**Self-driving lettuce harvester, six beds wide**

**Who needs it**
- Contract lettuce growers who can no longer find enough pickers.
- The first customers run it beside hand crews and keep adjusting it, so people must be able to get at everything.

**Field and crop**
- It straddles six beds at a pitch of 2,032 mm. Furrow floors are 350 mm wide.
- Crop stands up to 500 mm above the furrow floor. Stems are cut 200 to 250 mm above it.
- The outer rows lie up to 700 mm from a bed's middle.
- Heads measure 120 to 250 mm and weigh up to 1.5 kg.

**Targets**
- Pick 6,000 heads an hour.
- Load a trailer that drives astride the fourth bed outside the outer furrow, with sides 2.3 m high.
- Mass ready for work: 15 t.
- Average ground pressure: below 100 kPa.
- Travel at 3.5 km/h on the level, and climb a 10 % slope on soft soil.
- Move between fields on farm roads 4.5 m wide, with loose equipment taken off.
- The deck carries 2 kN at any point, and the landing by which people climb up 1 kN. Guard rails are 1.0 m high.

**Safety and environment**
- Nobody drives it. It must stop for a person in its path, and no single fault may defeat the stop.
- It works in mud, dust and rain. Whatever touches food is washed daily.

**Volume, cost and maker**
- Six machines a year.
- Build cost: 850,000 euros each.
- The maker is a farm-machinery steel fabricator. Steel sections arrive in 6 m lengths, and there is no money for casting patterns or moulds.

## Design

**What the furrow allows**

At 15 t each of four supports carries 37 kN. At 100 kPa that needs 0.37 m² of ground, and in a 350 mm furrow a contact patch over a metre long. No wheel gives that, so I take four rubber tracks, 300 mm wide and 1,610 mm between idler centres. A mean leg load says little on rough ground, so I size each leg for 65 kN. If one leg loses the ground, though, two can carry 169/2 = 84 kN each at the 17.2 t estimated below: the cylinders must be made to share the load, or the legs sized for that.

Each track rocks ±10° about its sprocket's axis. If one idler takes the whole leg load, the rocking stop sees 65 × 805/205 = 255 kN, so the stop is a 70 mm bar in a 15 mm plate. Two idler pairs and three roller pairs run on sealed double-row hub units. With 65 kN on one axle, their 230 kN static rating leaves a factor of 3.5.

**Twelve metres without a middle leg**

A lattice span would be lighter, but it has dozens of joints to fit and weld, and labour is what the cost aim squeezes. I use two box girders, 200 × 500 × 6 in S355. About 9.5 t spread over 12.67 m gives 148 kN m, or 74 kN m each, and 70 MPa. Each girder is two pieces of 5,966 mm, which come out of 6 m stock and meet at 20 mm plates with M20 bolts. The lower four bolts there carry up to 47 kN each.

The deck on top is 11.2 × 3.53 m. Its panels are 4 mm aluminium; in steel they would add some 800 kg. A 2 kN load between stringers gives 0.17 × 2,000 × 530/(570 × 4²/6), about 120 MPa, if 570 mm of plate share it.

**Legs that lift, steer and fold**

A telescopic leg would slide in mud while a scrubbing track bends it. I choose a parallelogram boom, 1,900 mm between pins, which keeps the steering axis upright over 560 mm of lift and, besides its cylinder, has only bushed pins to seal. The foot weighs about 10.5 kN, so the cylinder needs (65 − 10.5) × 1,796/290 = 338 kN at mid-height and 365 kN fully drawn up. A 160 mm bore gives 503 kN at 250 bar.

Turning a track on the spot takes roughly 0.7 × 65 × 1.61/4 = 18 kN m. A bought worm slew drive gives 28. The same drive swings the whole leg: a track scrubbing a furrow wall with 32.6 kN at 2.3 m puts 75 kN m on it, and the self-locking worm holds 105. Eight equal drives mean one spare and one machined seat pattern.

At the swing, I don't leave the leg's moment to the slew ring alone. A hollow king post also runs in a bronze bush 560 mm above the ring, and the two share it as a couple of about 220 kN. The post bends to about 180 MPa.

With the legs swung out in line with the span, the machine drives lengthways.

Each track motor gives 5 kN m at a 512 mm radius, 39 kN for all four. A 10 % slope plus 10 % rolling resistance asks 34 kN at 17.2 t. In the fast stage, 20 rpm × 53 × 15 cm³ × 4 takes 64 l/min, and the pump gives 65. In the slow stage the same oil gives about 1.5 km/h, so slopes are climbed slowly.

**Picking and carrying**

I allow 5 s a head. One arm per bed gives 4,320 heads an hour, which is too few; two give 8,640. Three linear slides per picker would leave guides open to mud and need their own development. At six machines a year, bought sealed six-axis arms fit the cost aim better. They hang in two rows, front and rear, and lay heads on a belt between them.

The maker's own gripper closes two geared jaws round the head. Soft silicone loops hold it before the knife meets an acetal anvil. At peak the knife gets 120/0.21/2 = 285 N.

The cross belt runs 12 m to the left end. An elevator starts at 16° and climbs at 42°. A 250 mm head rolls over a 50 mm cleat only at 53°. A hinged boom then reaches 6.9 m beyond the outer furrow. A fixed boom would have to clear the trailer's side and drop every head from there; this one luffs from −4° to 12° and can follow the load as far down as the trailer's side allows. Cleats 400 mm apart at 0.4 m/s pass one pocket a second. Two heads of up to 200 mm fit abreast between the shoes that hold the belt down in the elevator's knee: 7,200 an hour, but perhaps only half that if all are larger.

**How it is made**

Without patterns, nothing is cast here. Frames are sawn hollow section and laser-cut S355 plate, welded, with slew seats and pin bores machined afterwards because welding pulls them. Sprockets are laser-cut from 25 mm wear plate. Pins are turned 42CrMo4, hardened and ground. Troughs are laser-cut and folded 304 sheet, welded all along so they wash clean.

**Power, hoses and the stop**

A diesel set gives 115 A at 400 V. The main loads are 55 for the hydraulic pack, 27 for three arm cabinets, 4.5 for the belts and 2.5 for luffing: 89 A. Hoses run from a valve block on each tower, clamped along the links, and down through the open centre of the steering drive. Each arm takes one cable.

Buttons, a pull cord and eleven radars form nine two-channel loops. Each channel has its own relays, contactors and oil valves, and all of them report back, so one that sticks bars the next start.

**Putting it together**

The girders are joined first, then the end frames, deck, legs, generator, cabinets and conveyors go on. Arms and grippers follow, each bolted up from below, and hoses and cables are laid last. A rubber belt goes on sideways, with the front idler run back and that side's wheels off. The camera bar slides out of its sockets for the road.

**Check against the brief**

The changes asked for below are not yet in the model that follows. Taller rail posts, steps or a platform for access, faster elevator and discharge belts, stronger legs, the sums still owed below and the buyer's answer on mass hold up its release.

- Beds and furrows: met; tracks at 12,192 mm centres, 300 mm wide in 350. Steering within the 25 mm left on each side is to be tested.
- Rows and stems: met with the legs drawn up 100 mm from mid-height. With level jaws a straight arm then reaches 360 + √(1,000² − 885²) = 826 mm at 200 mm above the furrow. At mid-height it reaches only 533.
- Crop clearance: met at that working height, with 558 mm under the elevator's cleats, but only if the jacks are pinned one hole up. With the legs fully drawn up it is lost.
- Head size: the jaws pass 280 mm open and close to 84; grip and cut to be tested. Stretched level with 1.5 kg, I estimate 178 N m at the arm's second joint, exactly its rating. The torque over a whole pick must be worked out, and the gripper lightened if it is too much.
- 6,000 heads an hour: to be tested; at risk where most heads are over 200 mm, since the elevator may then pass only 3,600. It and the discharge belt must run at 0.8 m/s, which passes 0.8/0.4 × 3,600 = 7,200 pockets an hour, so that one in six may stay empty; whether large heads then pass the shoes singly and unbruised is to be tested.
- Trailer: met; raised, the boom's lowest guard is 2.54 m up at working height.
- Mass: missed. I estimate 17.2 t. Will the buyer accept that, plus what stronger legs add? Average ground pressure stays below 100 kPa up to 19.6 t.
- Ground pressure: met on average, 169/(4 × 0.3 × 1.61) = 87 kPa. A leg at 65 kN presses with 135.
- Speed: met, 3.9 km/h; the 3.5 asked for takes 58 of the pump's 65 l/min, which leaves 11 % for leakage. Slope: met on paper, to be tested in soil.
- Farm roads: met in width, about 3.95 m with the camera bar off. The tracks then stand only 1.8 m apart, so it must keep off banks and ditch edges. A road's crossfall of some 5 % won't tip it: with the centre of gravity put as high as the deck, 2.55 m, and 0.2 m off the middle, both more than I estimate, that takes (0.9 − 0.2)/2.55 = 27 %.
- Deck load: not shown; the panels' 120 MPa rests on a guessed width, and 5052-H32 may yield at 130. The stress under a foot must be worked out, and the plate thickened if need be. Landing load: met at 1,000 × 564/4/(560 × 4²/6) = 94 MPa, against 235 for mild steel; the gangway's free outer corner is to be tested. Guard rail: missed; its top is 965 mm above the deck, and the posts need 35 mm more.
- Stop: two channels throughout; detection of people and fault response to be tested.
- Mud and washing: sealed drives, IP67 arms and stainless troughs; to be tested.
- Access: missed at the cabinets and the hydraulic pack, which hang about 2 m above the furrow; steps or a platform must be added.
- Cost: not costed. Bought arms, equal slew drives and pattern-free steelwork serve it, but all must be priced against the 850,000 euros before release.

The weakest spot is a leg at 65 kN that also scrubs with 32.6 kN. I estimate that local stress at the boom's root weld, the track stub's corners and the ends of some welds in tower and head then passes the 355 MPa yield. A steering drive at its full 28 kN m does the same at the stub's corners. A leg that breaks could bring the machine down on someone, so these places need thicker plate, worked out to stay below yield with a margin, though it adds to a mass already missed.

design.py (build123d, millimetres) builds the pieces and their assembly, and ends with product, the parts list, where each made piece names the folder of its shop programs. Part 1 of 7:

FILE: design.py
"""SAMI lettuce harvester: a gantry on four steered rubber tracks, with two six-axis picking arms over each of six beds.

x runs along the span, the machine travels toward -y, and z = 0 is the floor of the furrows.
Hollow sections are (width, height, wall), round tubes (diameter, wall), plates (length, width, thickness).
An outline is a list of corners (x, y) or (x, y, radius), a turned profile a list of (radius, z).
"""

import functools
import math
from collections import defaultdict, namedtuple

from build123d import *


# ---- Field
BED = 2032
BEDS = [(k - 2.5) * BED for k in range(6)]
TRACK_X = 3 * BED

# ---- Fasteners: ISO 273 clearance holes, ISO 261 pitches, and the heads of ISO 4017, 4762 and 7380
CLEAR = {3: 3.4, 4: 4.5, 5: 5.5, 6: 6.6, 8: 9, 10: 11, 12: 13.5, 16: 17.5, 20: 22}
PITCH = {3: 0.5, 4: 0.7, 5: 0.8, 6: 1, 8: 1.25, 10: 1.5, 12: 1.75, 16: 2, 20: 2.5, 24: 3}
HEX_HEAD = {8: (13, 5.3), 10: (16, 6.4), 12: (18, 7.5), 16: (24, 10), 20: (30, 12.5)}
CAP_HEAD = {3: (5.5, 2.5), 4: (7, 3), 5: (8.5, 4), 6: (10, 5), 8: (13, 6), 10: (16, 8), 16: (24, 14)}
BUTTON_HEAD = {4: (7.6, 2.2, 2.5), 5: (9.5, 2.75, 3), 6: (10.5, 3.3, 4)}
TAPPING = {4.2: (8, 3.5, 3.3)}  # ISO 7049, for sheet too thin to tap: head, its height, pilot hole
RIVET, RIVET_NUT = (6.5, 13.4, 2.7, 13.4), (9, 11.2, 6.5)  # hole, head, its height, set length; hole, set length, thread's length
NUT = {10: (16, 8.4), 16: (24, 14.8), 20: (30, 18), 24: (36, 21.5)}
NUT_COLLAR = {10: (15, 11.4), 20: (28.2, 24), 24: (33.8, 28.7)}  # ISO 7040; every other metric thread is set with thread locker
DOWEL_PLAY, NIPPLE, GLAND = 0.1, (6, 5.5, 7), (25, 27)  # nipple DIN 71412: thread, its length, spanner; M20 cable gland: spanner, height
WELD_GAP, LEAD_IN = 0.3, 0.5  # on the diameter of a boss in its hole; chamfer

# ---- Span
GIRDER, GIRDER_Y, GIRDER_Z = (200, 500, 6), 350, 2100
GIRDER_TOP, GIRDER_BOTTOM = GIRDER_Z + GIRDER[1] / 2, GIRDER_Z - GIRDER[1] / 2
GIRDER_FACE, GIRDER_INSIDE = GIRDER_Y + GIRDER[0] / 2, GIRDER_Y - GIRDER[0] / 2
SPLICE = (320, 530, 20)
SPLICE_BOLTS = [(y, z) for y in (-130, 130) for z in (-230, -130, 220)]
ROOT_X, ROOT_Y, END_HALF = 6336, 900, 330  # the legs' swing axes, and half the end frame's width
GIRDER_LENGTH = ROOT_X - END_HALF - 2 * SPLICE[2]
GIRDER_X = SPLICE[2] + GIRDER_LENGTH / 2
PAD = (50, 50, 15)  # tapped M10, welded on wherever a unit hangs on a girder

# ---- Deck and guard rails
BAY, BAYS, DECK_X, DECK_Y = 1600, 7, -280, 490
DECK_LENGTH = BAY * BAYS
POST_XS = [DECK_X + (k - BAYS / 2) * BAY for k in range(BAYS + 1)]
BEARER, STRINGER, STRINGER_PITCH = (60, 100, 4), (50, 100, 2.5), 580
LIGHT_BEARER, LIGHT_BEARERS, LIGHT_STRINGER = (*BEARER[:2], 3), 6, (*STRINGER[:2], 2)  # clear of the generator; without rivets or rail sockets
BEARER_PITCH = (DECK_LENGTH - 110) / 8
BEARER_XS = [DECK_X + k * BEARER_PITCH for k in range(-4, 5)]
DECK_WIDTH = 6 * STRINGER_PITCH + STRINGER[0]
STRINGER_BOTTOM = GIRDER_TOP + BEARER[1]
DECK_Z = STRINGER_BOTTOM + STRINGER[1]
PANEL = (BAY - 4, DECK_WIDTH, 4)
PANEL_RIVET_X = 650  # the stringers are drilled through the panels' holes, after welding
JOINT_BAR = (40, 40, 2)  # between the stringers, under every panel's edge
SOCKET, SOCKET_LENGTH = (60, 60, 4), 220
SOCKET_BOLT, SOCKET_WINDOW = 50, 25  # above the middle; the nut reaches through the window and clamps the tube to the other wall
POST, RAIL, RAIL_BEND = (50, 50, 2.5), (38, 2), 80
RAIL_Z, KNEE_RAIL_Z, POST_TOP = 3500, 2990, 3535
POST_LENGTH = POST_TOP - DECK_Z + SOCKET_LENGTH
POST_Y = (DECK_WIDTH + SOCKET[1]) / 2
RAIL_LENGTH = (DECK_LENGTH + POST[0]) / 2
KNEE_BAR, PLUG = (40, 6), (3, 14)
RAIL_TIE, RAIL_TIE_Z, RAIL_TIE_BOLTS = (50, 570, 6), (RAIL_Z + KNEE_RAIL_Z) / 2, [(0, -180), (0, 180)]  # bolts the rails across the deck to a corner post

# ---- Arm beam, rear arm brackets, back sheet and cable tray
ARM_BEAM, ARM_BEAM_Y, ARM_BEAM_Z = (200, 100, 3), -950, 1930
HANGER, HANGER_SHOE, HANGER_SHOE_H = (80, 80, 3), (90, 90, 4), 130
HANGER_LENGTH = GIRDER_TOP - ARM_BEAM_Z - ARM_BEAM[1] / 2
DOUBLER = (120, 120, 6)  # spreads a tube's load over a beam's thin wall
TIE_LENGTH = -ARM_BEAM_Y - ARM_BEAM[0] / 2 - GIRDER_FACE - 2 * DOUBLER[2]
ARM_YS, ARM_PLATE_T = {-1: -1100, 1: 860}, 15  # the front and the rear row
ARMS = [(x, side) for side in ARM_YS for x in BEDS]
ARM_PLATE = [(-105, -105, 20), (105, -105, 20), (105, 110, 20), (60, 245, 10), (-60, 245, 10), (-105, 110, 20)]
ARM_PLATE_BORE = 130
ARM_Z = ARM_BEAM_Z - ARM_BEAM[1] / 2 - ARM_PLATE_T
ARM_BRACKET, ARM_BRACKET_LENGTH = (100, 100, 3), 500
ARM_GUSSET, ARM_GUSSET_T = [(DOUBLER[2], 255), (DOUBLER[2], 320), (450, 0), (360, 0)], 6  # from the girder's face and the bracket's top
SHEET, SHEET_X, SHEET_Z, SHEETS = (2780, 700, 3), 295, 1495, 4  # it hangs over the belt's middle, between the two rows
SHEET_GAP, SHEET_SLOT = 20, 26  # a sheet grows by 17 mm in 40 K
SHEET_WASHER = (24, 8.4, 2)  # ISO 7093 M8
SHEET_RAIL, SHEET_BOLT_XS, SHEET_BOLT_Z = (2500, 60, 8), (-1200, 0, 1200), 1820
SHEET_RAIL_TOP, SHEET_BEARER_X = 1865, 800
TRAY, TRAY_LENGTH, TRAY_YS = [(-105, 0), (-80, 0), (-80, -62), (80, -62), (80, 0), (105, 0)], 2772, {-1: -760, 1: 1150}
TRAY_T = 1.5

# ---- Cables and hoses: diameters, the width that a tray gives them, and the height at which they cross the girders
HOSE, PILOT_HOSE, SIGNAL_HOSE, FEEDER, LEAD, STOP_LEAD, ARM_CABLE, TOOL_CABLE, WIRE = 25, 18, 12, 12, 8, 6, 14, 6, 4
DC_LINK = 18  # a core of 95 mm2 from a drive cabinet's rectifier to its contactors
ARM_CABLE_Y, ARM_CABLE_Z = 1020, 2270  # the arms' cables run along under the bearers
TRAY_ROOM, CROSSING_Z, CABLE_HOLE, DECK_GLAND = 146, 2400, 16, (40, -420)
DECK_GROMMET, STOP_GROMMET = (130, 120, 140), (CABLE_HOLE, 9, 20)  # hole, bore, lips

# ---- Camera bar
SPINE, SPINE_Y, SPINE_Z = (100, 60, 3), -1650, 1835
CHEVRON_PITCH, CHEVRONS, HOODS = BED / 6, 7, 5
HOOD_LENGTH, SPINE_LENGTH = 2368, 5920
HOOD = [(-10, 31), (-75, 31), (-150, -45), (-150, -200), (-120, -225)]  # from the spine's middle
CHEVRON, CHEVRON_Z = [(-85, 0), (-45, -60), (85, -60), (45, 0), (85, 60), (-45, 60)], -122
HOOD_SCREW_XS, HOOD_SCREW_Y = (-900, 900), -28
BAR_HANGER_XS, BAR_HANGER_Y, BAR_HANGER_HALF = (-4280, 0, 4280), -1400, 95
BAR_TOP = STRINGER_BOTTOM - SOCKET[2]  # the outriggers slide into sockets under the deck, and the bar comes off for the road
BAR_TUBE, OUTRIGGER_LENGTH, BAR_DROP_LENGTH, STAY_BLOCK_LENGTH = (50, 50, 3), 800, 305, 300
STAY, STAY_BEND, STAY_HALF, STAY_FOOT, STRUT_X = (30, 3), 60, 950, 100, 60
CAMERA, CAMERA_EAR = (180, 90, 110), 110
# A pull cord runs under the hood's lip along all six arms, between a stop switch at each end. Its place and its hangers from the spine's middle
CORD_AT, CORD_XS, CORD_HANGER_T = (-130, -270), [-5880, *[k * BED for k in range(-2, 3)], 5880], 8
CORD_HANGER = [(-40, -SPINE[1] / 2), (30, -SPINE[1] / 2), (-72, -292, 10), (-184, -292, 10), (-184, -248, 10), (-104, -248, 10)]
CORD_SWITCH, CORD_SWITCH_FOOT, CORD_SCREWS = (56, 40, 150), (100, 40, 5), [(-40, 0), (40, 0)]
RADAR, RADAR_STUD, RADAR_BRACKET = (90, 45), (20, 12, 14), (90, 100, 10)  # diameter and height; thread, its length, bore

# ---- End frames: x outward from the swing axes
END_BOTTOM, END_TOP, END_FLOOR_T, END_ROOF_T = 2090, 2440, 20, 8
END_SEAT_Y, END_SEAT_CUT = 560, 0.4  # beyond this the floor's underside is ground flat for the slew drives
END_WEB_Z, END_WEB_TOP = END_BOTTOM - END_SEAT_CUT + END_FLOOR_T, END_TOP - END_ROOF_T
END_WEB_HALF, END_TONGUE, END_TONGUE_Z, END_WEB_T = 1000, 520, 1830, 10
END_PLATE = [(350, 1100), (175, 1260)]  # one quarter
END_WINDOW, POST_HOLE = (480, 1000, 120), 230
OUTER_WINDOW = (640, 400, 100, (0, 30))  # between the plates of the stair or the tail
WEB_WINDOWS = [(0, 160, 280, 180), (0, -130, 280, 150)] + [(s * y, z, w, h) for s in (-1, 1) for y, z, w, h in ((350, 125, 140, 170), (350, -135, 140, 150), (760, 160, 320, 160))]  # y, z, size
END_NOSE, END_NOSE_T = [(-325, 0), (-325, 90), (-165, 235), (165, 235), (325, 90), (325, 0)], 6
NOSE_RIB, NOSE_RIB_X = (18, END_WEB_TOP - END_WEB_Z, 8), 145
BELLY_HALF, BELLY_DEPTH, BELLY_T = 510, 237, 3  # its sides carry the jacks' load to the span, and are welded all along to the floor beside its window
BELLY = [(-BELLY_HALF, 0), (-BELLY_HALF, -BELLY_DEPTH), (BELLY_HALF, -BELLY_DEPTH), (BELLY_HALF, 0)]
JACK, JACK_LENGTH, JACK_SLEEVE, JACK_SLEEVE_LENGTH = (140, 140, 4), 2590, (160, 160, 4), 580  # 12 of play, for rolling tolerance, seam and paint
JACK_X, JACK_Z, JACK_PIN_Z, JACK_HOLE_PITCH, JACK_HOLES, JACK_FOOT = 510, 560, 2130, 200, 12, (270, 270, 10)
JACK_PINS, JACK_NUT = [(0, 0), (0, -JACK_HOLE_PITCH)], (50, 250, 25)  # two M20 pins bear 62 kN in the post's walls
# A channel above the sleeve guides the raised post and carries the worm winch that lowers and lifts it while its pins are out
JACK_GUIDE_T, JACK_GUIDE_H, JACK_GUIDE_BACK, JACK_EAR, JACK_SIGHT_HOLE = 2.5, 760, -62, (48, 70, 20), 34
JACK_GUIDE = [(x, s * (JACK_SLEEVE[1] - JACK_GUIDE_T) / 2) for s in (-1, 1) for x in (JACK_GUIDE_BACK, (JACK_SLEEVE[0] - JACK_GUIDE_T) / 2)[::-s]]
WINCH_Z, WINCH_FOOT, WINCH_BOLTS, WINCH_DRUM, WINCH_CRANK, WINCH_ROPE = 2690, (70, 210, 6), [(0, -85), (0, 85)], (120, 100), (85, 16, 70), 4

# ---- Stair neck and conveyor tail: x outward from the end frame's outer web, z from its top
NECK_Y, NECK_T, CROSS_TUBE = 446, 8, (80, 80, 3)
NECK_WIDTH, JACK_Y = 2 * NECK_Y - NECK_T, NECK_Y + (NECK_T + JACK_SLEEVE[1]) / 2
JACK_POST_Y = NECK_Y + NECK_T / 2 + JACK_SLEEVE[2] + JACK[1] / 2  # clamped against the sleeve's inner wall
NECK = [(0, 0), (484, 0), (1154, -728), (1784, -728), (1784, -938), (904, -938), (534, -598), (0, -598)]
NECK_TUBES = [(290, -558), (420, -40), (1100, -768), (1744, -768)]
NECK_RIB = (50, 6)  # flat bars on the neck plates' outer faces, each from end to end
NECK_RIBS = {"Neck flange": [((575, -110), (1140, -725))], "Neck rib": [((575, -125), (575, -620))], "Neck brace": [((595, -635), (840, -415))],
             "Landing rib": [((x, -735), (x, -935)) for x in (1260, 1500)]}
FLOOR_T, TOP_FLOOR, LANDING = 4, (20, 484), (990, 1784)
LANDING_Z = NECK[2][1]
TREAD = [(-90, -50), (-90, -1.5), (90, -1.5), (90, -50)]
TREADS = [(565 + 160 * k, -182 * (k + 1)) for k in range(3)]
# The ladder hangs in two knuckles; with its small bolts drawn it folds up for the road, and they go in again opposite
KNUCKLE, KNUCKLE_AT, KNUCKLE_LOCK = [(0, 0), (20, 22, 20), (122, 22, 55), (122, -102, 55), (20, -102, 20), (0, -80)], (62, -40), 38
STILE = [(10, 14, 50), (235, 14, 20), (235, -945, 20), (135, -945, 20), (135, -94, 20), (10, -94, 50)]
HEIGHT_SENSOR, HEIGHT_SENSOR_X = (64, 75), 1375
STILE_Y, STILE_T, RUNG, RUNG_ZS = 220, 8, (30, 3), (-60, -340, -620, -900)
WALK_Y, HOOP_X, STAIR_POST_X, LANDING_POST_X = 412, 164, 620, 1735
STAIR_RAIL = [(0, 620), (110, 620), (400, 325), (1065, 325)]  # from the stair post
STAIR_KNEE = [(0, 20), (425, -265), (1065, -265), (1065, -305), (412, -305), (0, -28)]
STAIR_KNEE_Z, LANDING_POST_LENGTH, GRAB_HOOP = 100, 1085, (175, 885)
GANGWAY = [(0, -1270), (100, -1270), (685, -500), (685, 500), (0, 500)]  # from the last bearer
GANGWAY_TUBE_XS, GANGWAY_Z, GANGWAY_T = (100, 600), GIRDER_TOP + CROSS_TUBE[1], 5
FRONT_WALK = [(0, POST[1] / 2 + RAIL_TIE[2]), (0, 180), (520, POST_Y - DECK_Y - WALK_Y), (1330, POST_Y - DECK_Y - WALK_Y)]  # from the corner posts
REAR_WALK = [(0, -POST[1] / 2 - RAIL_TIE[2]), (0, WALK_Y - POST_Y - DECK_Y), (1330, WALK_Y - POST_Y - DECK_Y)]
WALK_RAIL, STANCHION, STANCHIONS = (RAIL[0], 3), (55, 15), [(615, -1), (125, 1), (615, 1)]  # from the last bearer, and the side
STANCHION_Z = GANGWAY_Z + GANGWAY_T + DOUBLER[2]
TAIL_HOOP, TAIL_HOOP_X = 1000, -150
TAIL = [(0, 0), (900, 0), (1450, -360), (1450, -1100, 100), (1230, -1690, 40), (330, -1690, 20), (330, -598), (0, -598)]
# Lattices, as rows of nodes: a bay with four corners is crossed by two bars
TAIL_NODES = [[(390, -65), (887, -65)], [(390, -420), (887, -420), (1350, -420)], [(390, -798), (887, -798), (1350, -798)],
              [(390, -1220), (887, -1220), (1320, -1220)], [(390, -1615), (830, -1615), (1170, -1615)]]
JIB = [(900, 0), (1500, 560, 60), (2080, 660, 60), (2130, 870, 60), (2270, 870, 60), (2400, 640, 80), (3060, 600, 60), (3120, 720, 40), (3270, 720, 60), (3270, -160, 60), (1450, -360)]
JIB_NODES = [[(3150, 530), (2700, 555), (2240, 420), (1530, 490), (1020, 0)], [(3150, -50), (2700, -135), (2170, -190), (1480, -295)]]
JIB_CROWN, LATTICE_BAR, TOP_TUBE, TOP_TUBE_AT = (2200, 620), 40, (114.3, 3), (2200, 795)
TAIL_TUBES = [(850, -40), (1400, -810), (1170, -1640), (420, -1640), (3184, -88)]
JACK_TUBE_AT = (JACK_X - END_HALF, -CROSS_TUBE[1] / 2)  # ties the tail's two jack sleeves together
TAIL_T, JIB_T = 6, 6
# Diagonals between the plates, clear of the elevator, make the jib a truss in plan: each one's start and slope. Posts on the plates' outer faces carry
# the shear past the elevator and up to the hinge, and stiffen the jib's first upright: each one's foot and slope
JIB_BRACE, JIB_BRACES = (50, 50, 2.5), [((48, -558), 36), ((1405, -715), 34), ((2225, -220), 6)]
JIB_POST_LENGTH, JIB_POSTS = 830, [((1385, -690), 129), ((3240, -130), 90), ((1480, -300), 86)]

# ---- Masts
MAST, MAST_LENGTHS, MAST_HEAD, MAST_CAP = (60, 60, 3), {-1: 1470, 1: 1650}, (260, 90, 6), (66, 66, 15)  # front and rear
MAST_AT, MAST_DEVICE_X, DEVICE_STUD, DEVICE_TAP, DEVICE_FOOT = (-310, 600), 75, 12, 24, 36
# What each mast carries: on its head (piece, side), and on pads round it (piece, bearing from +x, height)
MAST_HEADS = {(-1, -1): [("Pan tilt camera", -1)], (1, -1): [("Work lamp", -1), ("Flood lamp", 1)]}
MAST_SIDES = {(-1, -1): [("Side camera", 0, 3860), ("Side camera", 0, 3670), ("Mast junction box", 90, 3420)],
              (-1, 1): [("Signal lamp", 0, 3930), ("Side camera", 180, 3890), ("Mast junction box", 270, 3420)],
              (1, -1): [("Side camera", 180, 3860), ("Side camera", 270, 3860), ("Side camera", 0, 3860), ("Mast junction box", 180, 3480)],
              (1, 1): [("Spot lamp", 180, 4040), ("Spot lamp", 0, 4040), ("Side camera", 180, 3890), ("Mast junction box", 270, 3610)]}
SIDE_CAMERA, SPOT_LAMP, JUNCTION_BOX, SIGNAL_LAMP, FLOOD_LAMP = (76, 115), (110, 80, 70), (90, 110, 50), (240, 70, 95), (140, 90, 150)
PAN_TILT = [(0, 0), (50, 0), (50, 50), (100, 70, 20), (100, 240), (112, 245), (112, 325, 50), (0, 325)]
SATELLITE_AERIAL = [(0, 0), (18, 0), (18, 35), (55, 42), (55, 60, 10), (25, 80, 30), (0, 80)]
AERIAL_ARM, AERIAL_ARM_LENGTH, AERIAL_ARM_Z, AERIAL = (40, 40, 3), 780, 3720, (110, 50, 370)
STOP_SCREWS, NECK_STOP, TAIL_STOP = [(-20, -27), (20, 27)], (1400, -840), (1385, -930)
STOP_HOLES = [(s * x, y) for x, y in STOP_SCREWS for s in (-1, 1)]  # both diagonals, so that one plate serves either side
STOP_GLAND, STOP_LEAD_DROP = (0, -61, 13.5), 120  # the mouth of a stop station's gland, and where its lead turns in

# ---- Worm slew drive, bought: z = 0 is the flange's face
SLEW_FLANGE, SLEW_FLANGE_T, SLEW_BODY, SLEW_BODY_H, SLEW_RING, SLEW_H, SLEW_BORE = 660, 26, 560, 130, 520, 190, 300
SLEW_FLANGE_PCD, SLEW_RING_PCD, SLEW_WORM, SLEW_MOTOR = 610, 470, 108, (310, -350)  # its bolts are of grade 10.9
SLEW_WORM_Z, SLEW_WORM_HALF, SLEW_MOTOR_SIZE = -75, 260, (124, 150)  # brake and motor lie in line with the worm
SLEW_PORTS = (SLEW_MOTOR[0], SLEW_MOTOR[1] - 90, SLEW_WORM_Z + SLEW_MOTOR_SIZE[0] / 2)
SLEW_SPIGOT, SLEW_RING_BORE, SLEW_DOWEL, SPIGOT_H, SPIGOT_PLAY = 320, 260, (20, 18), 8, 0.08
# 315 cm3 at 175 and 220 bar, through 94:1 at 34 % in all. Turning a track on the spot under 65 kN takes 18 kN m, and a track that scrubs a furrow's wall
# puts 43 to 75 kN m on the swing, whose self-locking worm holds 105. All four legs together take 60 l/min
SLEW_RATING = (28000, 35000, 3)
HOLD_DOWN, HOLD_DOWN_PCD = (6.6, 14, 5), 410  # sunk holes that hold a plate on the table while its slew seat is faced

# ---- Swing post and tower: x along the boom from the swing axis
SWING_Z, TOWER_Z, TOWER_BASE_T = END_BOTTOM - SLEW_H, 2505, 20
KING_POST_BORE, KING_POST_D, KING_POST_TOP, KING_POST_STEP, KING_POST_H = 160, 214.8, 215.6, 524, 838  # 0.4 of play in the greased bush
# A ring between the post's foot and the slew ring's bore bears the 220 kN across them at 54 MPa. Under it an involute spline carries the torque:
# the 105 kN m that the worm holds put 90 MPa on three quarters of its flanks, and 157 MPa of shear on the neck
POST_RING, POST_NECK = (SLEW_RING_BORE - SPIGOT_PLAY, 205, 20), (190, 22)  # the hob runs out into the neck
SPLINE, SPLINE_LENGTH, SPLINE_BACKLASH, SPLINE_HUB = (3, 66), 40, 0.1, (245, 192, 48)  # module and teeth; the hub's outside, bore and length
POST_THREAD, POST_NUT = (180, 3, 40), (215, 32, 18, 8)  # diameter, pitch, length; the nut's outside and height, the width and depth of its slots
COLLAR, SWING_BUSH = (270, 236, 60), (236.08, 216, 60)  # outside, bore, length
SWING_PLATE, SWING_PLATE_BORE, SWING_PLATE_T, SWING_GUARD, SWING_GUARD_H = 630, 210, 20, (610, 2), 190
TOWER_BASE = [(-300, -205, 30), (400, -205, 30), (400, 205, 30), (-300, 205, 30)]
TOWER_DRAINS, TOWER_DRAIN = (-290, 420), (200, 300, 40)  # notches between the cheeks, behind and before the webs
CHEEK_Y, CHEEK_T, WEB_T, DIAPHRAGM_T = 178, 16, 10, 12
FORK = 2 * CHEEK_Y - CHEEK_T
TOWER = [(-290, 0), (390, 0), (340, 330, 200), (460, 730, 80), (330, 830, 80), (-170, 560, 100), (-290, 300, 100)]
TOWER_BACK, TOWER_FRONT = (-140, 540), (300, 200)  # x and height of the two webs
VALVE_BLOCK, VALVE_Z, VALVE_EAR = (200, 240, 130), 250, 125

# ---- Parallelogram boom
REACH, BOOM_LENGTH, BOOM_SLOPE, LIFT_SWING = 2300, 1900, 19, 9
LEG_TOE = math.degrees(math.asin((ROOT_X - TRACK_X) / REACH))
BOOM_PIN, LINK_PIN, RAM_PIN = (200, 2980), (350, 3230), (1000, 200)  # the last one along and above the boom
# The boom's box runs past both bosses, and a plate closes it behind each: a scrubbing track twists it with up to 63 kN m, 120 MPa of shear
BOOM_DEPTH, BOOM_T, BOOM_END, BOOM_CORNER = 220, 12, 78, 50
BOOM_FLANGE = (BOOM_LENGTH + 2 * (BOOM_END + BOOM_T), 160, 8)
BOOM_FORK, BOOM_Y, BOOM_FLANGE_Z = 132, (BOOM_FLANGE[1] + BOOM_T) / 2, BOOM_DEPTH / 2 - 14
BOOM_LUG = [(1304, BOOM_DEPTH / 2, 200), (1000, 300, 70), (696, BOOM_DEPTH / 2, 200)]
LINK, LINK_Y, LINK_END = (50, 120, 4), 137, 75
# Twin clamps DIN 3015-3, stacked three high on pads of each link tube. Their bores: diameter, lane (outward is 1) and tier
HOSE_CLAMP, HOSE_CLAMP_XS, HOSE_LANE, HOSE_TIER = (30, 76, 96), (550, 1500), 20, 30
CLAMP_BORES = [(HOSE, -1, 0), (PILOT_HOSE, 1, 0), (PILOT_HOSE, -1, 1), (LEAD, 1, 1), (STOP_LEAD, -1, 2), (SIGNAL_HOSE, 1, 2)]
# Two sizes of pivot, with wrapped bushes ISO 3547 and circlips DIN 471. At 65 kN on the track the cylinder pushes with 340 kN
# between the links, which bends its pin to 360 MPa
Pivot = namedtuple("Pivot", "d tube bush clip groove")
PIVOT = Pivot(60, (88.9, 14), (65, 40), (68, 57, 2), 2.15)
RAM_PIVOT = Pivot(80, (101.6, 10), (85, 60), (90, 76.5, 2.5), 2.65)
ROOT_TUBE, TIP_TUBE = (121, 30), (RAM_PIVOT.tube[0], 20)
BOSS_D, RAM_BOSS_D = (pivot.tube[0] + WELD_GAP for pivot in (PIVOT, RAM_PIVOT))
LONG_BOSS, SHORT_BOSS = FORK - 2, 64
PIN_PLAY, PIN_HEAD, PIN_TIP, PIN_EYE, BORE_STOCK = 0.05, (6, 8), 9, 28, 0.4
PIN_FLAT, KEEPER = 0.5, (12, 40, PIN_HEAD[1])  # a keeper welded beside a flat on the head stops each pin, so that only the bushes turn
LONG_GRIP, SHORT_GRIP = (fork + 2 * PIN_EYE + 0.5 for fork in (FORK, BOOM_FORK))
RAM_D, RAM_ROD, RAM_EYE_WALL, RAM_BARREL = 190, 80, 25, (90, 640)
BARREL_EYE_Y, ROD_EYE_Y = LINK_Y - SHORT_BOSS / 2 - 0.5, BOOM_FORK / 2 - 0.5  # two bushes in each cross tube bear 35 and 71 MPa

# ---- Leg head and yoke: x from the steering axis
HEAD_Z, HEAD_PLATE, HEAD_PLATE_T, HOSE_HOLE = 2050, 680, 20, 230
HOSE_GROMMET = (HOSE_HOLE, 214, 242)
HEAD = [(-275, 0), (275, 0), (275, 490, 330), (-100, 640, 80), (-230, 620, 80), (-420, 290, 80)]
HEAD_NOSE, HEAD_NOSE_R, HEAD_NOSE_T = [(265, 0), (265, 415), (135, 525)], 315, 5
STEER_MOTOR_WAY = 170  # the motor lies under the boom, and all bolts of the steering drive clear the cheeks and their welds
YOKE_TOP, YOKE_TOP_T, YOKE_HALF, YOKE_T = 540, 20, 200, 10
YOKE_Z = HEAD_Z - SLEW_H - YOKE_TOP_T
LEG_IN, LEG_OUT, LEG_DROP, DRIVE_PLATE_T = 195, 355, 1120, 15
KNEE_WINDOW, KNEE_WINDOW_DROP = (130, 130, 40), 85  # for the hoses, and the spanner of the slew ring's bolt
LEG_RIB_T, LEG_RIB_Z, LEG_RIB_WINDOW = 12, 140, (86, 70, 32)  # above and below the journal
YOKE_SIDE = [(-215, 0), (LEG_OUT, 0), (LEG_OUT, -LEG_DROP), (LEG_IN, -LEG_DROP), (LEG_IN, -200, 170), (-215, -165, 20)]
LEG_SKIN_T, HATCH_HOLE, HATCH, HATCH_SCREWS = 6, 260, (320, 320, 3), [(x, y) for x in (-140, 140) for y in (-115, 115)]
LEG_COVER, LEG_COVER_Z, LEG_COVER_SCREWS = (340, 210, 2), 1370, [(x, y) for x in (-150, 150) for y in (-85, 85)]
HAND_HOLE, LEG_STOP, LEG_RADAR_DROP = (110, 190, 50), (0, 45), 95  # the stop station sits on the cover, and a radar looks each way along the track
BEACON, BEACON_AT, GIRDER_LAMP = (80, 50), (190, 70), (-2180, -1, 2170)  # the one on the girder: x, side, z

# ---- Track: x along it, y up from the sprocket's axis, z along the axle
SPROCKET_Z, SPROCKET_T, SPROCKET_TEETH = 990, 25, 24
SPOKES, SPOKE_W, SPOKE_RING, SPROCKET_PCD = 10, 36, (190, 408), 315
BELT_W, BELT_T, BELT_PITCH, BELT_PITCHES, TREAD_H = 300, 30, 134, 42, 45
SPROCKET_R = SPROCKET_TEETH * BELT_PITCH / math.tau - BELT_T / 2  # belt and sprocket have one pitch at the cords, in the middle of the carcass
TREAD_BAR = [(-20, -12), (25, -12), (125, 150), (80, 150)]  # along and across the belt
DRIVE_LUG, DRIVE_LUG_W = [(-28, 5), (28, 5), (14, -42), (-14, -42)], 70
NOTCH = [(-34, 5), (34, 5), (18, -46, 8), (-18, -46, 8)]
IDLER_R, IDLER_X, ROLLER_R, ROLLER_XS = 200, 805, 120, (-330, 0, 330)
IDLER_Y, ROLLER_Y = (TREAD_H + BELT_T + r - SPROCKET_Z for r in (IDLER_R, ROLLER_R))
FINAL_HUB = [(0, -130), (115, -130), (130, -115), (130, 12.5), (180, 12.5), (180, 42), (0, 42)]
FINAL_CASE = [(0, 42), (150, 42), (150, 75), (82, 75), (82, 320), (70, 335), (0, 335)]
JOURNAL, JOURNAL_PCD, JOURNAL_Z = (239.6, 164.2, 120), 204, 75  # 0.4 of play in the greased liner
JOURNAL_SPIGOT = (234, 36)  # it passes through the drive plate and is welded in from behind; the bolts, of grade 10.9, hold only the final drive
LINER, ROCKER_HUB = (256.08, 240, 119.4), (290, 256, 116)
ROCKER = [(-150, 220, 60), (150, 220, 60), (400, 10, 40), (400, -130, 40), (175, -480, 100), (175, -672, 10),
          (-175, -672, 10), (-175, -480, 100), (-400, -130, 40), (-400, 10, 40)]
ROCKER_Z, ROCKER_T, ROCK, ROCK_STOP, ROCK_STOP_R = 172.5, 15, 10, (70, 35), 205  # the stop bears 255 kN when one idler takes the leg's load
ROCKER_BOX, ROCKER_BOX_T, ROCKER_BACK_Z = (330, -672, 0), 8, 84  # a back and two ribs close it from hub to stub: width, bottom and top
ROCKER_BOX_DEPTH = ROCKER_Z - ROCKER_T / 2 - ROCKER_BACK_Z - ROCKER_BOX_T
STUB, STUB_Y, STUB_END = (300, 100, 10), -610, -34  # it passes through both beams
BEAM_TOP, BUTTRESS = -550, (-285, -460)  # the beam's nose behind the tension block
BEAM_BOTTOM = -805  # 68 above the drive lugs; between two wheels the belt rises by 33 under the machine's weight, and by 58 under 65 kN
BEAM = [(-685, BEAM_TOP, 10), (BUTTRESS[0], BEAM_TOP), (*BUTTRESS, 3), (-170, -530, 20), (170, -530, 20), (640, BEAM_TOP, 60), (885, -655, 50), (885, BEAM_BOTTOM, 80),
        (-685, BEAM_BOTTOM, 20)]
BEAM_T, BEAM_GAP, SLIDER_T, SLIDER_EDGES = 12, 27, 25, (-55, 95)
BEAM_SPACER = (200, BEAM_GAP, 8)  # welded between the beams, so that they bend sideways as one
BEAM_SPACERS = [(x, BEAM_TOP - 12) for x in (-265, 265, 530)] + [(x, BEAM_BOTTOM + 12) for x in (-165, 165, 565)]
SLIDER = [(-75, -75, 70), (50, -75, 40), (85, SLIDER_EDGES[0], 20), (360, SLIDER_EDGES[0], 5), (360, SLIDER_EDGES[1], 5), (62, SLIDER_EDGES[1], 15),
          (62, 257, 30), (2, 257, 30), (-75, 40, 70)]  # from the idler
SLIDER_GUIDE, SLIDER_GUIDE_X, SLIDER_PLAY = (200, 67, 20), -560, 0.5  # through both beams, above and below the slider
# The adjuster runs the idler 50 back, which gives 76 of slack, and 40 out, which takes up 1.1 % of the belt
ADJUSTER, ADJUSTER_FORK, ADJUSTER_PIN = (90, 300, 45), (85, 50, 55), (30, 225)  # barrel, its length, rod; the pin from the idler
TENSION_BLOCK, ADJUSTER_TAP = (55, 95, 25), 28  # a screw from behind holds the adjuster, which goes in straight
TENSION_X, TENSION_Y = BUTTRESS[0] - TENSION_BLOCK[2], IDLER_Y + ADJUSTER_PIN[1]
# With a leg's 65 kN on one axle, the hub bearing has 3.5 times that in static rating and the axle bends to 130 MPa
WHEEL_BEARING, HUB_CLIP = (90, 55, 60), (93.5, 82, 3, 3.15)  # circlip DIN 472: groove, bore, thickness, the groove's width
WHEEL_HUB = [(41, -38), (54, -38), (55, -37), (55, 37), (54, 38), (45.5, 38), (44.98, 37.5), (44.98, -30), (41, -30)]  # seat 90 N7
WHEEL_HUB_D, WHEEL_Z, WHEEL_NUT_Z = 2 * WHEEL_HUB[2][0] + WELD_GAP, WHEEL_BEARING[2] / 2, 100
AXLE_END = [(27.51, 29), (27.48, 29.5), (27.48, 87), (26.5, 88), (12, 88), (12, 130), (10, 132), (0, 132)]  # seat 55 m5
WHEEL_BOSS = [(42, 70), (12.5, 70), (12.5, 60), (27.5, 60), (27.5, 0), (38, 0), (38, 10), (55, 10), (55, 25)]  # with the hub's mouth it makes a labyrinth
ROLLER = WHEEL_BOSS + [(116, 25), (ROLLER_R, 29), (ROLLER_R, 91), (116, 95), (102, 95), (96, 45), (52, 45)]
IDLER = WHEEL_BOSS + [(194, 25), (IDLER_R, 31), (IDLER_R, 99), (194, 105), (170, 105), (160, 45), (52, 45)]
IDLER_HOLES = (6, 215, 70)  # count, circle, diameter

# ---- Conveyors: x along the belt, z up from the drums' axes
TROUGH_HALF, TROUGH_T, BED_T = 300, 3, 1.5
TROUGH = [(28, 118.5), (1.5, 118.5), (1.5, -138.5), (28, -138.5)]
DRUM_R, DRUM_W, DRUM_SHAFT, DRUM_END, DRUM_BOLT_Z = 69, 540, 36, 80, 26
CROSS_SLOT, SHORT_SLOT = 150, 70  # a tail drum's travel takes up 1.1 % of the cross belt, and 1.5 % of a short one
TAKE_UP, TAKE_UP_LUG, TAKE_UP_X, TAKE_UP_SCREW = (40, 84, 20), (32, 50, 20), 105, 180  # a jack screw on each side tensions and tracks the belt
SLIDER_BED = [(s * (TROUGH_HALF - TROUGH_T - BED_T / 2), z) for s in (-1, 1) for z in (40, DRUM_R - BED_T / 2)[::-s]]
TROUGH_BOLT_ZS, CONVEYOR_BELT, CLEAT, CLEAT_PITCH = (92, -110), (500, 3), (6, 40), 400
CROSS_Z, CROSS_BED_LENGTH = 810, 1950
CROSS_RUN = 2 * (TRACK_X - DRUM_END)
# The cross conveyor hangs between the arms on thin straps. The front ones lean one way and the rear ones the other
STRAP, STRAP_EYE, STRAP_LEAN, STRAP_XS = (16, 4), 30, 260, [k * 2145 - 30 for k in range(-2, 3)]
STRAP_LUG, STRAP_LUG_LAP = (36, 70, 10), 25  # on the trough's side
STRAP_Y = TROUGH_HALF + STRAP_LUG[2] / 2
STRAP_ZS = (CROSS_Z + TROUGH[0][1] + (TROUGH_T + STRAP_LUG[1]) / 2 - STRAP_LUG_LAP, GIRDER_BOTTOM - DOUBLER[2] - STRAP_LUG[1] / 2)
STRAP_LENGTH = math.hypot(STRAP_LEAN, STRAP_ZS[1] - STRAP_ZS[0])
# A diagonal between the two conveyor stays holds the trough in a sudden stop: section, middle from the tail drum, the stays' slope, its angle to them
STAY_BRACE, STAY_BRACE_AT, STAY_BRACE_SLOPE, STAY_BRACE_ANGLE = (25, 25, 2), (585, 580), 50, 30
TROUGH_BAR, NIP_BAR_AT, RETURN_BAR_Z = (30, 2), (72, -50), -89  # the tail drum's own fills its nip, others carry the return strand
SHORT_RUN, SHORT_BED_LENGTH, SHORT_BOLT_XS = 3700, 1750, (-1290, -720, 720, 1290)
# The elevator is a swan neck: it carries on the cross trough at a gentle slope, and bends up at its knee. x runs from the knee up the steep leg
ELEVATOR_FOOT, RAMP_RUN, RAMP_SLOPE, ELEVATOR_RUN, ELEVATOR_SLOPE = (-6240, 780), 750, 16, 3000, 42
ELEVATOR_WALL, ELEVATOR_KNEE_RS, ELEVATOR_GAP, ELEVATOR_BOLT_XS, ELEVATOR_BOSS_D = (-140, 160), (700, 900), 2, (880, 2700), 40
ELEVATOR_CLEAT, BED_SHORT = (6, 400, 50), 200  # a head of 250 would roll over these cleats at 53 degrees; a bed is so much shorter than its run
HOLD_DOWN_SHOE, TROUGH_SPLICE = (120, 82), (160, 90, 3)  # two shoes hold the belt's edges down in the knee
# The chute lets the heads slide from the elevator to 100 above the discharge belt. Its walls: along its floor, and above it
CHUTE_AT, CHUTE_SLOPE, CHUTE_T = (86, -116), 27, 2  # its upper edge, from the elevator's head drum
CHUTE_WALL = [(0, -5), (420, -5), (420, 50), (330, 230, 20), (-130, 230, 20), (-230, 100, 20), (-230, 30, 5), (0, 30, 5)]
DISCHARGE_TAIL, LUFF_PIN = (-9270, 2600), (3184, 652)  # the pin from the tail's origin; its bar leaves the heads a throat of 330
BOARD = [(500, -140, 20), (3400, -140, 20), (3640, -290, 20), (3790, -290, 20), (3790, -70, 20), (3620, -70, 20), (3620, 120, 20), (2960, 130), (2780, 480, 30), (780, 435, 60), (690, 550, 40), (500, 550, 40)]
BOARD_T, BOARD_WINDOW, BOARD_RIB = 3, [(2400, 170), (2850, 170), (2730, 420), (2400, 420)], (40, 40, 2)
BOARD_RIB_LENGTH, BOARD_RIBS, BOARD_HOLES = 680, [(620, -135), (900, -110), (1880, -230), (2340, -230)], [(1080 + 140 * k, 190) for k in range(6)]  # the first rib is welded to the hinge bar
BOARD_STAY, BOARD_STAY_LENGTH, BOARD_STAYS = (25, 25, 2), 900, [((940, 405), -5), ((945, 175), -15)]  # each one's start and slope
RAM_GUARD_AT, RAM_GUARD_DROP, RAM_GUARD_HALF = (3260, -40), 480, TROUGH_HALF + BOARD_T + STAY[0] / 2
LUFF_BAR_D, LUFF_BOSS, LUFF_RAM_X, LUFF_RAM_Z, LUFF_RANGE = 40, (50, 23, 53), 3720, -230, (-4, 12)  # the two bosses are reamed in line after welding
LUFF_BORE, LUFF_BUSH_LENGTH, LUFF_OVERRUN = 20.1, 50, 2  # the actuator bottoms this far past the range, 16 before the troughs would meet
LUFF_LUG, LUFF_LUG_T, LUFF_LUG_REACH, LUFF_FORK = [(0, -35), (0, 35), (85, 35, 30), (85, -35, 30)], 20, 50, 39
LUFF_RAM, LUFF_NECK = (170, 1780, 40, LUFF_FORK - 1), 36  # barrel diameter and length, rod, width of the eyes; the eyes' necks
LUFF_RAM_Y, LUFF_CAP = 210, (150, 8)  # the cylinder lies toward the front; its end caps' length, and how far they stand proud
HINGE_LOOP = [(780, -520), (450, -620), (150, -400), (-500, -470)]  # the leads hang slack under the hinge
BIG_SHOULDER = (20, 60, 16, 22, 13.23, 4.8, 30, 14, 8.8)  # ISO 7379

# ---- Generator: from the middle of its base's underside
GEN_X, GEN_LENGTH, GEN_WIDTH, GEN_HEIGHT, GEN_SKIRT, GEN_T = 3870, 2700, 1400, 1820, 90, 2
GEN_BASE_H, GEN_FOOT, GEN_FOOT_X, GEN_RETURN = 250, (120, 38, 20), 200, 110
GEN_Z = DECK_Z + GEN_FOOT[2]
GEN_FEET = [(x + BAY / 2 + GEN_FOOT_X - GEN_X, y) for x in POST_XS[-3:-1] for y in (-STRINGER_PITCH, STRINGER_PITCH)]
GEN_BOLT_XS, GEN_BOLT_Z, GEN_BOLT_SLOT = (-1250, 0, 1250), 170, 21
CANOPY_SHIM, SKID_LEAD_IN = (50, 95, 6), 10  # shims, picked to suit, are pushed up between the canopy and the skid at each bolt
SKID_HALF = GEN_WIDTH / 2 - GEN_T - CANOPY_SHIM[2]
CABLE_DUCT, PANEL_TERMINALS_Z = 160, GEN_BASE_H + 200  # a sleeve through the tank, from the deck's grommet into the panel
DOOR, DOOR_X, DOOR_Z, DOOR_LAP = (1060, 1260), 625, 900, 40
JAMB_X, DOOR_SWING = 510, 85  # open, a door lies against the guard rail
HINGE, HINGE_LEAF, HINGE_ZS, HINGE_AXIS = (16, 8), (36, 50, 3), (-450, 450), (DOOR[0] / 2 + 9, 10)  # knuckle and pin; the axis from the door's middle and from the wall
LATCH_X, LATCH, LATCH_CAM, LATCH_WING = 462, (22, 30, 12), (56, 20, 4), (64, 14, 26)  # thread, flange and shaft
LATCH_TAP = 14  # for the cam's screw
LATCH_PITCH, LATCH_NUT, LATCH_FLANGE_T, LATCH_SQUARE = 1.5, (27, 5), 6, 8
LOUVRE, LOUVRE_ZS, BLADE = (780, 70), (-470, -135, 325), [(1, -65), (1, -38), (38, 0)]
GRIP, GRIP_X, GRIP_D = (150, 50), 210, 14
WINDOW, WINDOW_AT, PANE_LAP = (400, 350), (-270, 385), 15
WALL_VENTS = [(-910, 1650, 420, 170), (625, 1660, 1060, 120)]  # x, z, width, height
END_VENTS = [(0, 1400, 1000, 440), (-290, 620, 440, 660)] + [(280, 330 + 100 * k, 480, 60) for k in range(7)]
GEN_STOP, GEN_PANEL, GEN_PANEL_AT = (0, 1345), (460, 220, 1480), (-910, -420)
GEN_UNIT_FOOT, GRILLE, JAMB, EXHAUST_X, EXHAUST_D = 20, (490, 20, 40), (30, DOOR[1] - 2 * DOOR_LAP, 6), 850, 90  # slots 20 wide at a pitch of 40
LATCH_GRIP = GEN_T + JAMB[2]
CANOPY_EARTH = (DOOR_X - JAMB_X, 400)  # on a door jamb
FAULT_LAMP_Z, STUB_AERIAL_Z, STUB_AERIAL = 1640, 1190, (24, 220, 60)  # on the left end; the aerial's diameter, height and reach
RADIATOR, BULKHEAD_GAP, BULKHEAD_LAP = (180, 1050, 1400), 6, 25  # the bulkhead parts the radiator's hot side from the engine room
GEN_UNITS = {"Engine": ((250, 0), (800, 600), (330, 275)), "Alternator": ((-600, 0), (500, 600), (200, 275)),  # each foot's middle, size and bolts
             "Radiator": ((1090, 0), (180, 1190), (50, 565)), "Generator panel": (GEN_PANEL_AT, (580, 220), (262, 70))}

# ---- Cabinets: x along the girder, y out from it
CABINET, CABINET_T, CABINET_Z = (580, 350, 250), 2, 2015
LID_BAR, LID_LAP, GASKET_T, GASKET_SQUEEZE = (20, CABINET[2], 10), 6, 6, 2  # the lid lands on its bars with the foam squeezed by a third
LID_Y = CABINET[1] + GASKET_T - GASKET_SQUEEZE
LID_FLANGE = 30  # folded over the top and the floor: it keeps the lid straight between its screws, and covers the seal
CONTROL_X, DRIVE_CABINET_XS = -1240, (-3760, 420, 4580)
CABINET_BOLTS = [(s * x, z) for x, z in ((230, 210), (264, 60)) for s in (-1, 1)]  # into pads on the girder; the lower two lie near the corners, clear of the units
LID_SCREW_ZS, CABLE_ENTRY = (40, 210), (0, 110)
UNITS = {"large": ((-195, 190), (150, 260, 85)), "tall": ((-195, 190), (150, 280, 135)), "middle": ((-30, 245), (120, 170, 70)),
         "small": ((160, 60), (150, 90, 90)), "fuses": ((150, 290), (200, 60, 60))}
UNIT_SCREW_X, ENTRY_WAYS, ENTRY_PITCH, ENTRY_FRAME = 40, (14, 4), 20, (18, 4, 17)  # the frame's flange, its thickness, the inserts' height
FAN_HOLE, FAN_FRAME, FAN_AT, OUTLET_AT = 124, (148, 148, 6), (-25, 82), (190, 165)
CABINET_EARTH, LID_EARTH = (258, 180), (240, 190)
PCB, PCB_AT, PCB_SCREWS, STANDOFF = (110, 80, 1.6), (170, 180), [(x, y) for x in (-50, 50) for y in (-35, 35)], (4.2, 16)
PCB_PLUGS, PCB_PLUG_Y = {"24 V": -39, "channel A": -25, "run A": -11, "channel B": 5, "run B": 19, "feedback": 34}, -28
POWER_PACK_X, SKID_BOLTS = BED, [(x, z) for x in (-400, 400) for z in (-190, 190)]

# ---- Picking arm, bought: each link lies along x, and the axes of shoulder, elbow and wrist along y
BASE_H, SHOULDER_DROP, UPPER_ARM, FOREARM, WRIST = 175, 190, 500, 500, 90
ARM_FOOT, ARM_FOOT_BOLTS = (200, 200, 18), [(x, y) for x in (-82, 82) for y in (-82, 82)]
BASE = [(ARM_FOOT[2], 92), (110, 92), (150, 105), (BASE_H, 105)]  # x, radius

BASE_BOX, BASE_PLUG = (100, 110, 120), (40, 35)  # the terminal box on the base's side; its plug's diameter and length
SEAL_GAP, TRUNNION, TRUNNION_PLAY = 1, 15, 0.1  # between two links; how far a journal reaches into the next link
TURNTABLE = [(SEAL_GAP, 108), (62, 108), (92, 84)]
# A knuckle: the radius and half width of the inner link's head, those of the outer link's fork, the radius of the fork's throat, and the journal's diameter
Knuckle = namedtuple("Knuckle", "head head_y fork fork_y throat journal")
SHOULDER_KNUCKLE, ELBOW_KNUCKLE, WRIST_KNUCKLE = Knuckle(94, 70, 88, 106, 125, 90), Knuckle(78, 70, 82, 106, 180, 80), Knuckle(42, 32, 48, 58, 88, 40)
ELBOW_NOSE, WRIST_NOSE, ROLL_JOURNALS = 155, (60, 68), (130, 80, 40)
# Rows of the flowing bodies: x, half width, half height, fullness (2 is an ellipse)
SHOULDER_ROWS = [(60, 68, 80, 4), (125, 68, 86, 4), (SHOULDER_DROP, 68, 88, 4)]
UPPER_ARM_ROWS = [(0, 102, 80, 4), (85, 100, 76, 4), (165, 85, 66, 3.5), (235, 79, 62, 3.2), (310, 91, 64, 3.6), (400, 102, 70, 4), (UPPER_ARM, 102, 74, 4)]
ELBOW_ROWS = [(-115, 62, 82, 5), (-62, 68, 97, 5), (0, 68, 99, 5), (75, 68, 86, 3.6), (ELBOW_NOSE, 63, 63, 2)]
FOREARM_ROWS = [(ELBOW_NOSE + SEAL_GAP, 61, 61, 2), (240, 59, 57, 2.3), (330, 55, 50, 2.8), (415, 55, 45, 3.4), (FOREARM, 55, 43, 3.6)]
JOINT_COVER, COVER_SCREW = (14, 4), (9, 3)  # how far it lies inside the fork's rim, and its height; a screw's head
MOTOR_COVER, SHOULDER_PANEL = (104, 134, 12), (110, 34, 98)  # on the elbow's back; a flat on the turntable, and its distance from the axis
FLANGE_D, FLANGE_PCD, FLANGE_M, FLANGE_PILOT, FLANGE_DOWEL, FLANGE_TAP = 63, 50, 6, (31.5, 6), (6, 7), 12  # ISO 9409-1-50-4-M6
FLANGE_SOCKET = (12, 10, -10)  # for the tool's lead: diameter, length and place
SHOULDER_POSES, ELBOW_POSE = {-1: -51, 1: -60}, 124  # each row, parked with the flange down
ARM_LIMITS = (170, 95, 138, 170, 125, 170)  # each way from the stretched pose
LARGE_RATING, SMALL_RATING, CUTTER_RATING = (178, 459, 150), (31, 70, 200), (52, 120, 110)  # rated and peak N m, degrees a second

# ---- Cutting gripper: z out of the tool flange, y toward the knife
Servo = namedtuple("Servo", "body depth flange flange_t case_pcd case_m output height output_pcd output_m bore rim case_dowel output_dowel dowel socket socket_r")
CUTTER = Servo(72, 70, 94, 10, 84, 4, 50, 19, 36, 5, 12, 11, 3, 4, 4.5, (14, 11, 5), 25)  # size 20 strain wave actuator
GEAR_MODULE, GEAR_TEETH, GEAR_W, GEAR_BORE, GEAR_BACKLASH = 2, 42, 7, 24, 0.15
JAW_X, JAW_Y, JAW_LENGTH, JAW_OPEN = GEAR_MODULE * GEAR_TEETH / 2, 150, 210, 40
TOOL_T, TOOL_HALF = 8, 92
TOOL_FRAME = [(38, -38, 30), (38, 50, 40), (TOOL_HALF, 110, 30), (TOOL_HALF, JAW_Y + 50, 3)]  # one half
JAW_HUB = [(11, 0), (22.5, 0), (23, 0.5), (23, 18.5), (22.5, 19), (13.5, 19), (13.5, 15), (11, 15)]
JAW_PIVOT = [(0, 0), (12.5, 0), (13, 0.5), (13, 3.3), (10.97, 3.3), (10.97, 18), (10.5, 18.5), (0, 18.5)]
# A jaw, from its axis with x outward: a finger on the gear carries a post, and the post a cradle at the head's waist and a blade at its stem
FINGER, FINGER_T = [(-25, -25, 24), (25, -25, 24), (25, 68, 20), (-25, 68, 20)], 6
JAW_POST, JAW_POST_Y, JAW_POST_LENGTH = (25, 2), 48, 175
JAW_BLADE, JAW_BLADE_T = [(-17, 31, 15), (17, 31, 15), (17, JAW_LENGTH + 44, 10), (-10, JAW_LENGTH + 44, 3), (-10, JAW_LENGTH - 50, 20)], 6
CRADLE, CRADLE_BAR, CRADLE_RISE = [(15, 35), (15, 76), (93, 154), (93, 266), (32, 327)], (25, 5), 85
JAW_BLADE_Z = TOOL_T + CUTTER.height + GEAR_W + FINGER_T + JAW_POST_LENGTH
# Each cradle has two soft silicone loops. Open they pass a circle of 280 and shut one of 84, so they hold a head of 120 to 250 before the knife is through
JAW_PAD, JAW_PAD_FOOT = (90, 5, 25), (36, 5)  # diameter, wall, width
GEAR_COVER_T, GEAR_COVER_EDGE, GEAR_COVER_SCREW, MESH_HALF = 1.5, 25, (84, 43), 14  # from the frame's face and the jaws' axes
GEAR_COVER = [(-TOOL_T - GEAR_COVER_T / 2, 37), (-TOOL_T - GEAR_COVER_T / 2, 54), (30, 54), (30, -24)]
KNIFE, KNIFE_BEVEL, ANVIL, KNIFE_BACK, KNIFE_SCREWS = (84, 58, 4), 15, (84, 57.9, 8), 16, [(-28, 2), (28, 2)]
KNIFE_SLOT = 8  # knife and anvil are set until they meet


# ======== Sketches and features that many pieces share
ON = (Align.CENTER, Align.CENTER, Align.MIN)
UNDER = (Align.CENTER, Align.CENTER, Align.MAX)
X, Y, Z = Vector(1, 0, 0), Vector(0, 1, 0), Vector(0, 0, 1)
SIDES = (-1, 1)


def at(origin, z=Z, x=X):
    """A place by its origin and the ways its z and x point."""
    return Plane(origin, x_dir=x, z_dir=z).location


def facing_x(x, y, z):
    return at((x, y, z), X, Y)


def facing_y(x, y, z):
    return at((x, y, z), -Y, X)


def polar(radius, angle):
    return radius * math.cos(math.radians(angle)), radius * math.sin(math.radians(angle))


def bolt_circle(pcd, count, start=0, step=None):
    return [polar(pcd / 2, start + k * (step or 360 / count)) for k in range(count)]


def box_section(width, height, wall):
    with BuildSketch() as s:
        RectangleRounded(width, height, 2 * wall)
        RectangleRounded(width - 2 * wall, height - 2 * wall, wall, mode=Mode.SUBTRACT)
    return s.sketch


def round_section(d, wall=None):
    with BuildSketch() as s:
        Circle(d / 2)
        if wall:
            Circle(d / 2 - wall, mode=Mode.SUBTRACT)
    return s.sketch


def rounded_path(points, radii, closed=False):
    """Straights through the points, with an arc of the given radius at each corner."""
    points, corners = [Vector(p) for p in points], []
    for k, (p, r) in enumerate(zip(points, radii)):
        if not r or not closed and k in (0, len(points) - 1):
            corners.append([p])
            continue
        a, b = (points[k - 1] - p).normalized(), (points[(k + 1) % len(points)] - p).normalized()
        half = math.acos(a.dot(b)) / 2
        corners.append([p + a * (r / math.tan(half)), p + (a + b).normalized() * (r / math.sin(half) - r), p + b * (r / math.tan(half))])
    edges = []
    for k, corner in enumerate(corners):
        if len(corner) == 3:
            edges.append(Edge.make_three_point_arc(*corner))
        if closed or k + 1 < len(corners):
            edges.append(Edge.make_line(corner[-1], corners[(k + 1) % len(corners)][0]))
    return Wire(edges)


def outline(corners, radius=0):
    """A face in the xy plane that looks up."""
    if sum(a[0] * b[1] - a[1] * b[0] for a, b in zip(corners, corners[1:] + corners[:1])) < 0:
        corners = corners[::-1]
    return Face(rounded_path([c[:2] for c in corners], [c[2] if len(c) > 2 else radius for c in corners], closed=True))


def rectangle(length, width, radius=3, centre=(0, 0)):
    return outline([(centre[0] + a * length / 2, centre[1] + b * width / 2) for a, b in ((-1, -1), (1, -1), (1, 1), (-1, 1))], radius)


def bend_radius(t):
    return 1.5 * t


def fold_section(middle, t, rolled=None):
    """The section of a sheet that is folded, or rolled to that radius, from its middle line."""
    points, left, right, r = [Vector(p) for p in middle], [], [], rolled or bend_radius(t)
    ways = [(b - a).normalized() for a, b in zip(points, points[1:])]
    for p, a, b in zip(points, ways[:1] + ways, ways + ways[-1:]):
        shift, turn = Z.cross(a + b) * (t / 2 / (1 + a.dot(b))), a.cross(b).Z
        radii = (0, 0) if abs(turn) < 1e-9 else (r, r + t)[::1 if turn > 0 else -1]
        left.append(((p + shift).X, (p + shift).Y, radii[0]))
        right.append(((p - shift).X, (p - shift).Y, radii[1]))
    return outline(left + right[::-1])


def ring_profile(outside, bore, length, edge=0.5):
    a, b = bore / 2, outside / 2
    return [(a, edge), (a + edge, 0), (b - edge, 0), (b, edge), (b, length - edge), (b - edge, length), (a + edge, length), (a, length - edge)]


def spigot_profile(seat, bore, z):
    """A rim with lead-ins that stands at z and fits a seat of that diameter."""
    a, b, top = bore / 2, (seat - SPIGOT_PLAY) / 2, z + SPIGOT_H
    return [(a, z), (b, z), (b, top - LEAD_IN), (b - LEAD_IN, top), (a + LEAD_IN, top), (a, top - LEAD_IN)]


def pin_profile(pivot, grip):
    r, head, groove, end = (pivot.d - PIN_PLAY) / 2, pivot.d / 2 + PIN_HEAD[0], pivot.clip[1] / 2, grip + PIN_TIP
    return [(0, -PIN_HEAD[1]), (head - 1, -PIN_HEAD[1]), (head, 1 - PIN_HEAD[1]), (head, 0), (r, 0), (r, grip), (groove, grip),
            (groove, grip + pivot.groove), (r, grip + pivot.groove), (r, end - 2), (r - 1, end), (0, end)]


def eye_blank(pivot):
    return ring_profile(pivot.tube[0], pivot.d - 2 * BORE_STOCK, PIN_EYE, 1)


def hub_blank():
    """The wheel hub as turned, with stock in its bearing seat."""
    seat, shoulder = WHEEL_HUB[-2]
    return [(r - BORE_STOCK, z - BORE_STOCK * (z != shoulder)) if r == seat else (r, z) for r, z in WHEEL_HUB]


def axle_profile():
    return [(r, -z) for r, z in AXLE_END[::-1]] + AXLE_END


def journal_profile():
    (outside, bore, length), (spigot, reach) = JOURNAL, JOURNAL_SPIGOT
    return ring_profile(*JOURNAL)[:4] + [(outside / 2, length), (spigot / 2, length)] + ring_profile(spigot, bore, length + reach)[4:]


def king_post_profile():
    """The post as turned, before its neck and spline are cut."""
    (module, teeth), foot, shoulder = SPLINE, -POST_NECK[1] - SPLINE_LENGTH, POST_RING[2]
    bore, thread, tip, seat, shank, top = (d / 2 for d in (KING_POST_BORE, POST_THREAD[0], module * (teeth + 2), POST_RING[1] - SPIGOT_PLAY, KING_POST_D, KING_POST_TOP))
    end = foot - POST_THREAD[2]
    return [(bore, end), (thread - 2, end), (thread, end + 2), (thread, foot), (tip - 2, foot), (tip, foot + 2), (tip, 0), (seat, 1), (seat, shoulder), (shank, shoulder),
            (shank, KING_POST_STEP - 1), (top, KING_POST_STEP), (top, KING_POST_H - 1), (top - 1, KING_POST_H), (bore, KING_POST_H)]


def tooth_flanks(module, teeth, backlash, hub=False):
    """Points on the involute flanks of 20 degree teeth, one of them on +x; or on the hole that takes those teeth in a hub."""
    pitch = module * teeth / 2
    base, root = pitch * math.cos(math.radians(20)), pitch - module * (1.1 if hub else 1.25)

    def roll(r):
        return math.degrees(math.sqrt((r / base) ** 2 - 1) - math.acos(base / r))

    half = 90 / teeth - math.degrees(backlash / 2 / pitch) + roll(pitch)
    radii = [root + 2.25 * module * k / 4 for k in range(5)]
    return [[polar(r, 360 * k / teeth + s * (half - roll(r))) for r in radii[::-s]] for k in range(teeth) for s in SIDES]


def toothed_outline(flanks):
    return Face(Wire([e for a, b in zip(flanks, flanks[1:] + flanks[:1]) for e in (Edge.make_spline([Vector(q) for q in a]), Edge.make_line(a[-1], b[0]))]))


def turn_profile(profile):
    revolve(Plane.XZ * outline(profile), Axis.Z)


def extrude_centred(sketch, length, mode=Mode.ADD):
    extrude(sketch, length / 2, both=True, mode=mode)


def cut_through(*sketches, reach=100):
    for sketch in sketches:
        extrude(sketch, reach, both=True, mode=Mode.SUBTRACT)


def holes(points, d, depth=None, place=Location(), reach=400):
    """Holes along z of the place: blind ones go down from it, the others right through."""
    with Locations(*[place * Pos(*p) for p in points]):
        Cylinder(d / 2, depth or 2 * reach, align=UNDER if depth else Align.CENTER, mode=Mode.SUBTRACT)


def tapped(points, d, depth, place=Location()):
    """Blind tapped holes, drilled three pitches deeper than the thread."""
    holes(points, d, depth, place)
    holes(points, d - PITCH[d], depth + 3 * PITCH[d], place)


def block(size, origin=(0, 0, 0), radius=3):
    """A block with round upright edges that stands on the origin."""
    extrude(Pos(*origin) * rectangle(size[0], size[1], radius), size[2])


def barrel(d, start, end, mode=Mode.ADD):
    """A cylinder between two points."""
    way = Vector(end) - Vector(start)
    with Locations(Plane(start, z_dir=way)):
        Cylinder(d / 2, way.length, align=ON, mode=mode)


def sweep_tube(section, points, radius):
    path = rounded_path(points, [radius] * len(points))
    sweep(Plane(points[0], z_dir=Vector(points[1]) - Vector(points[0])) * round_section(*section), path)
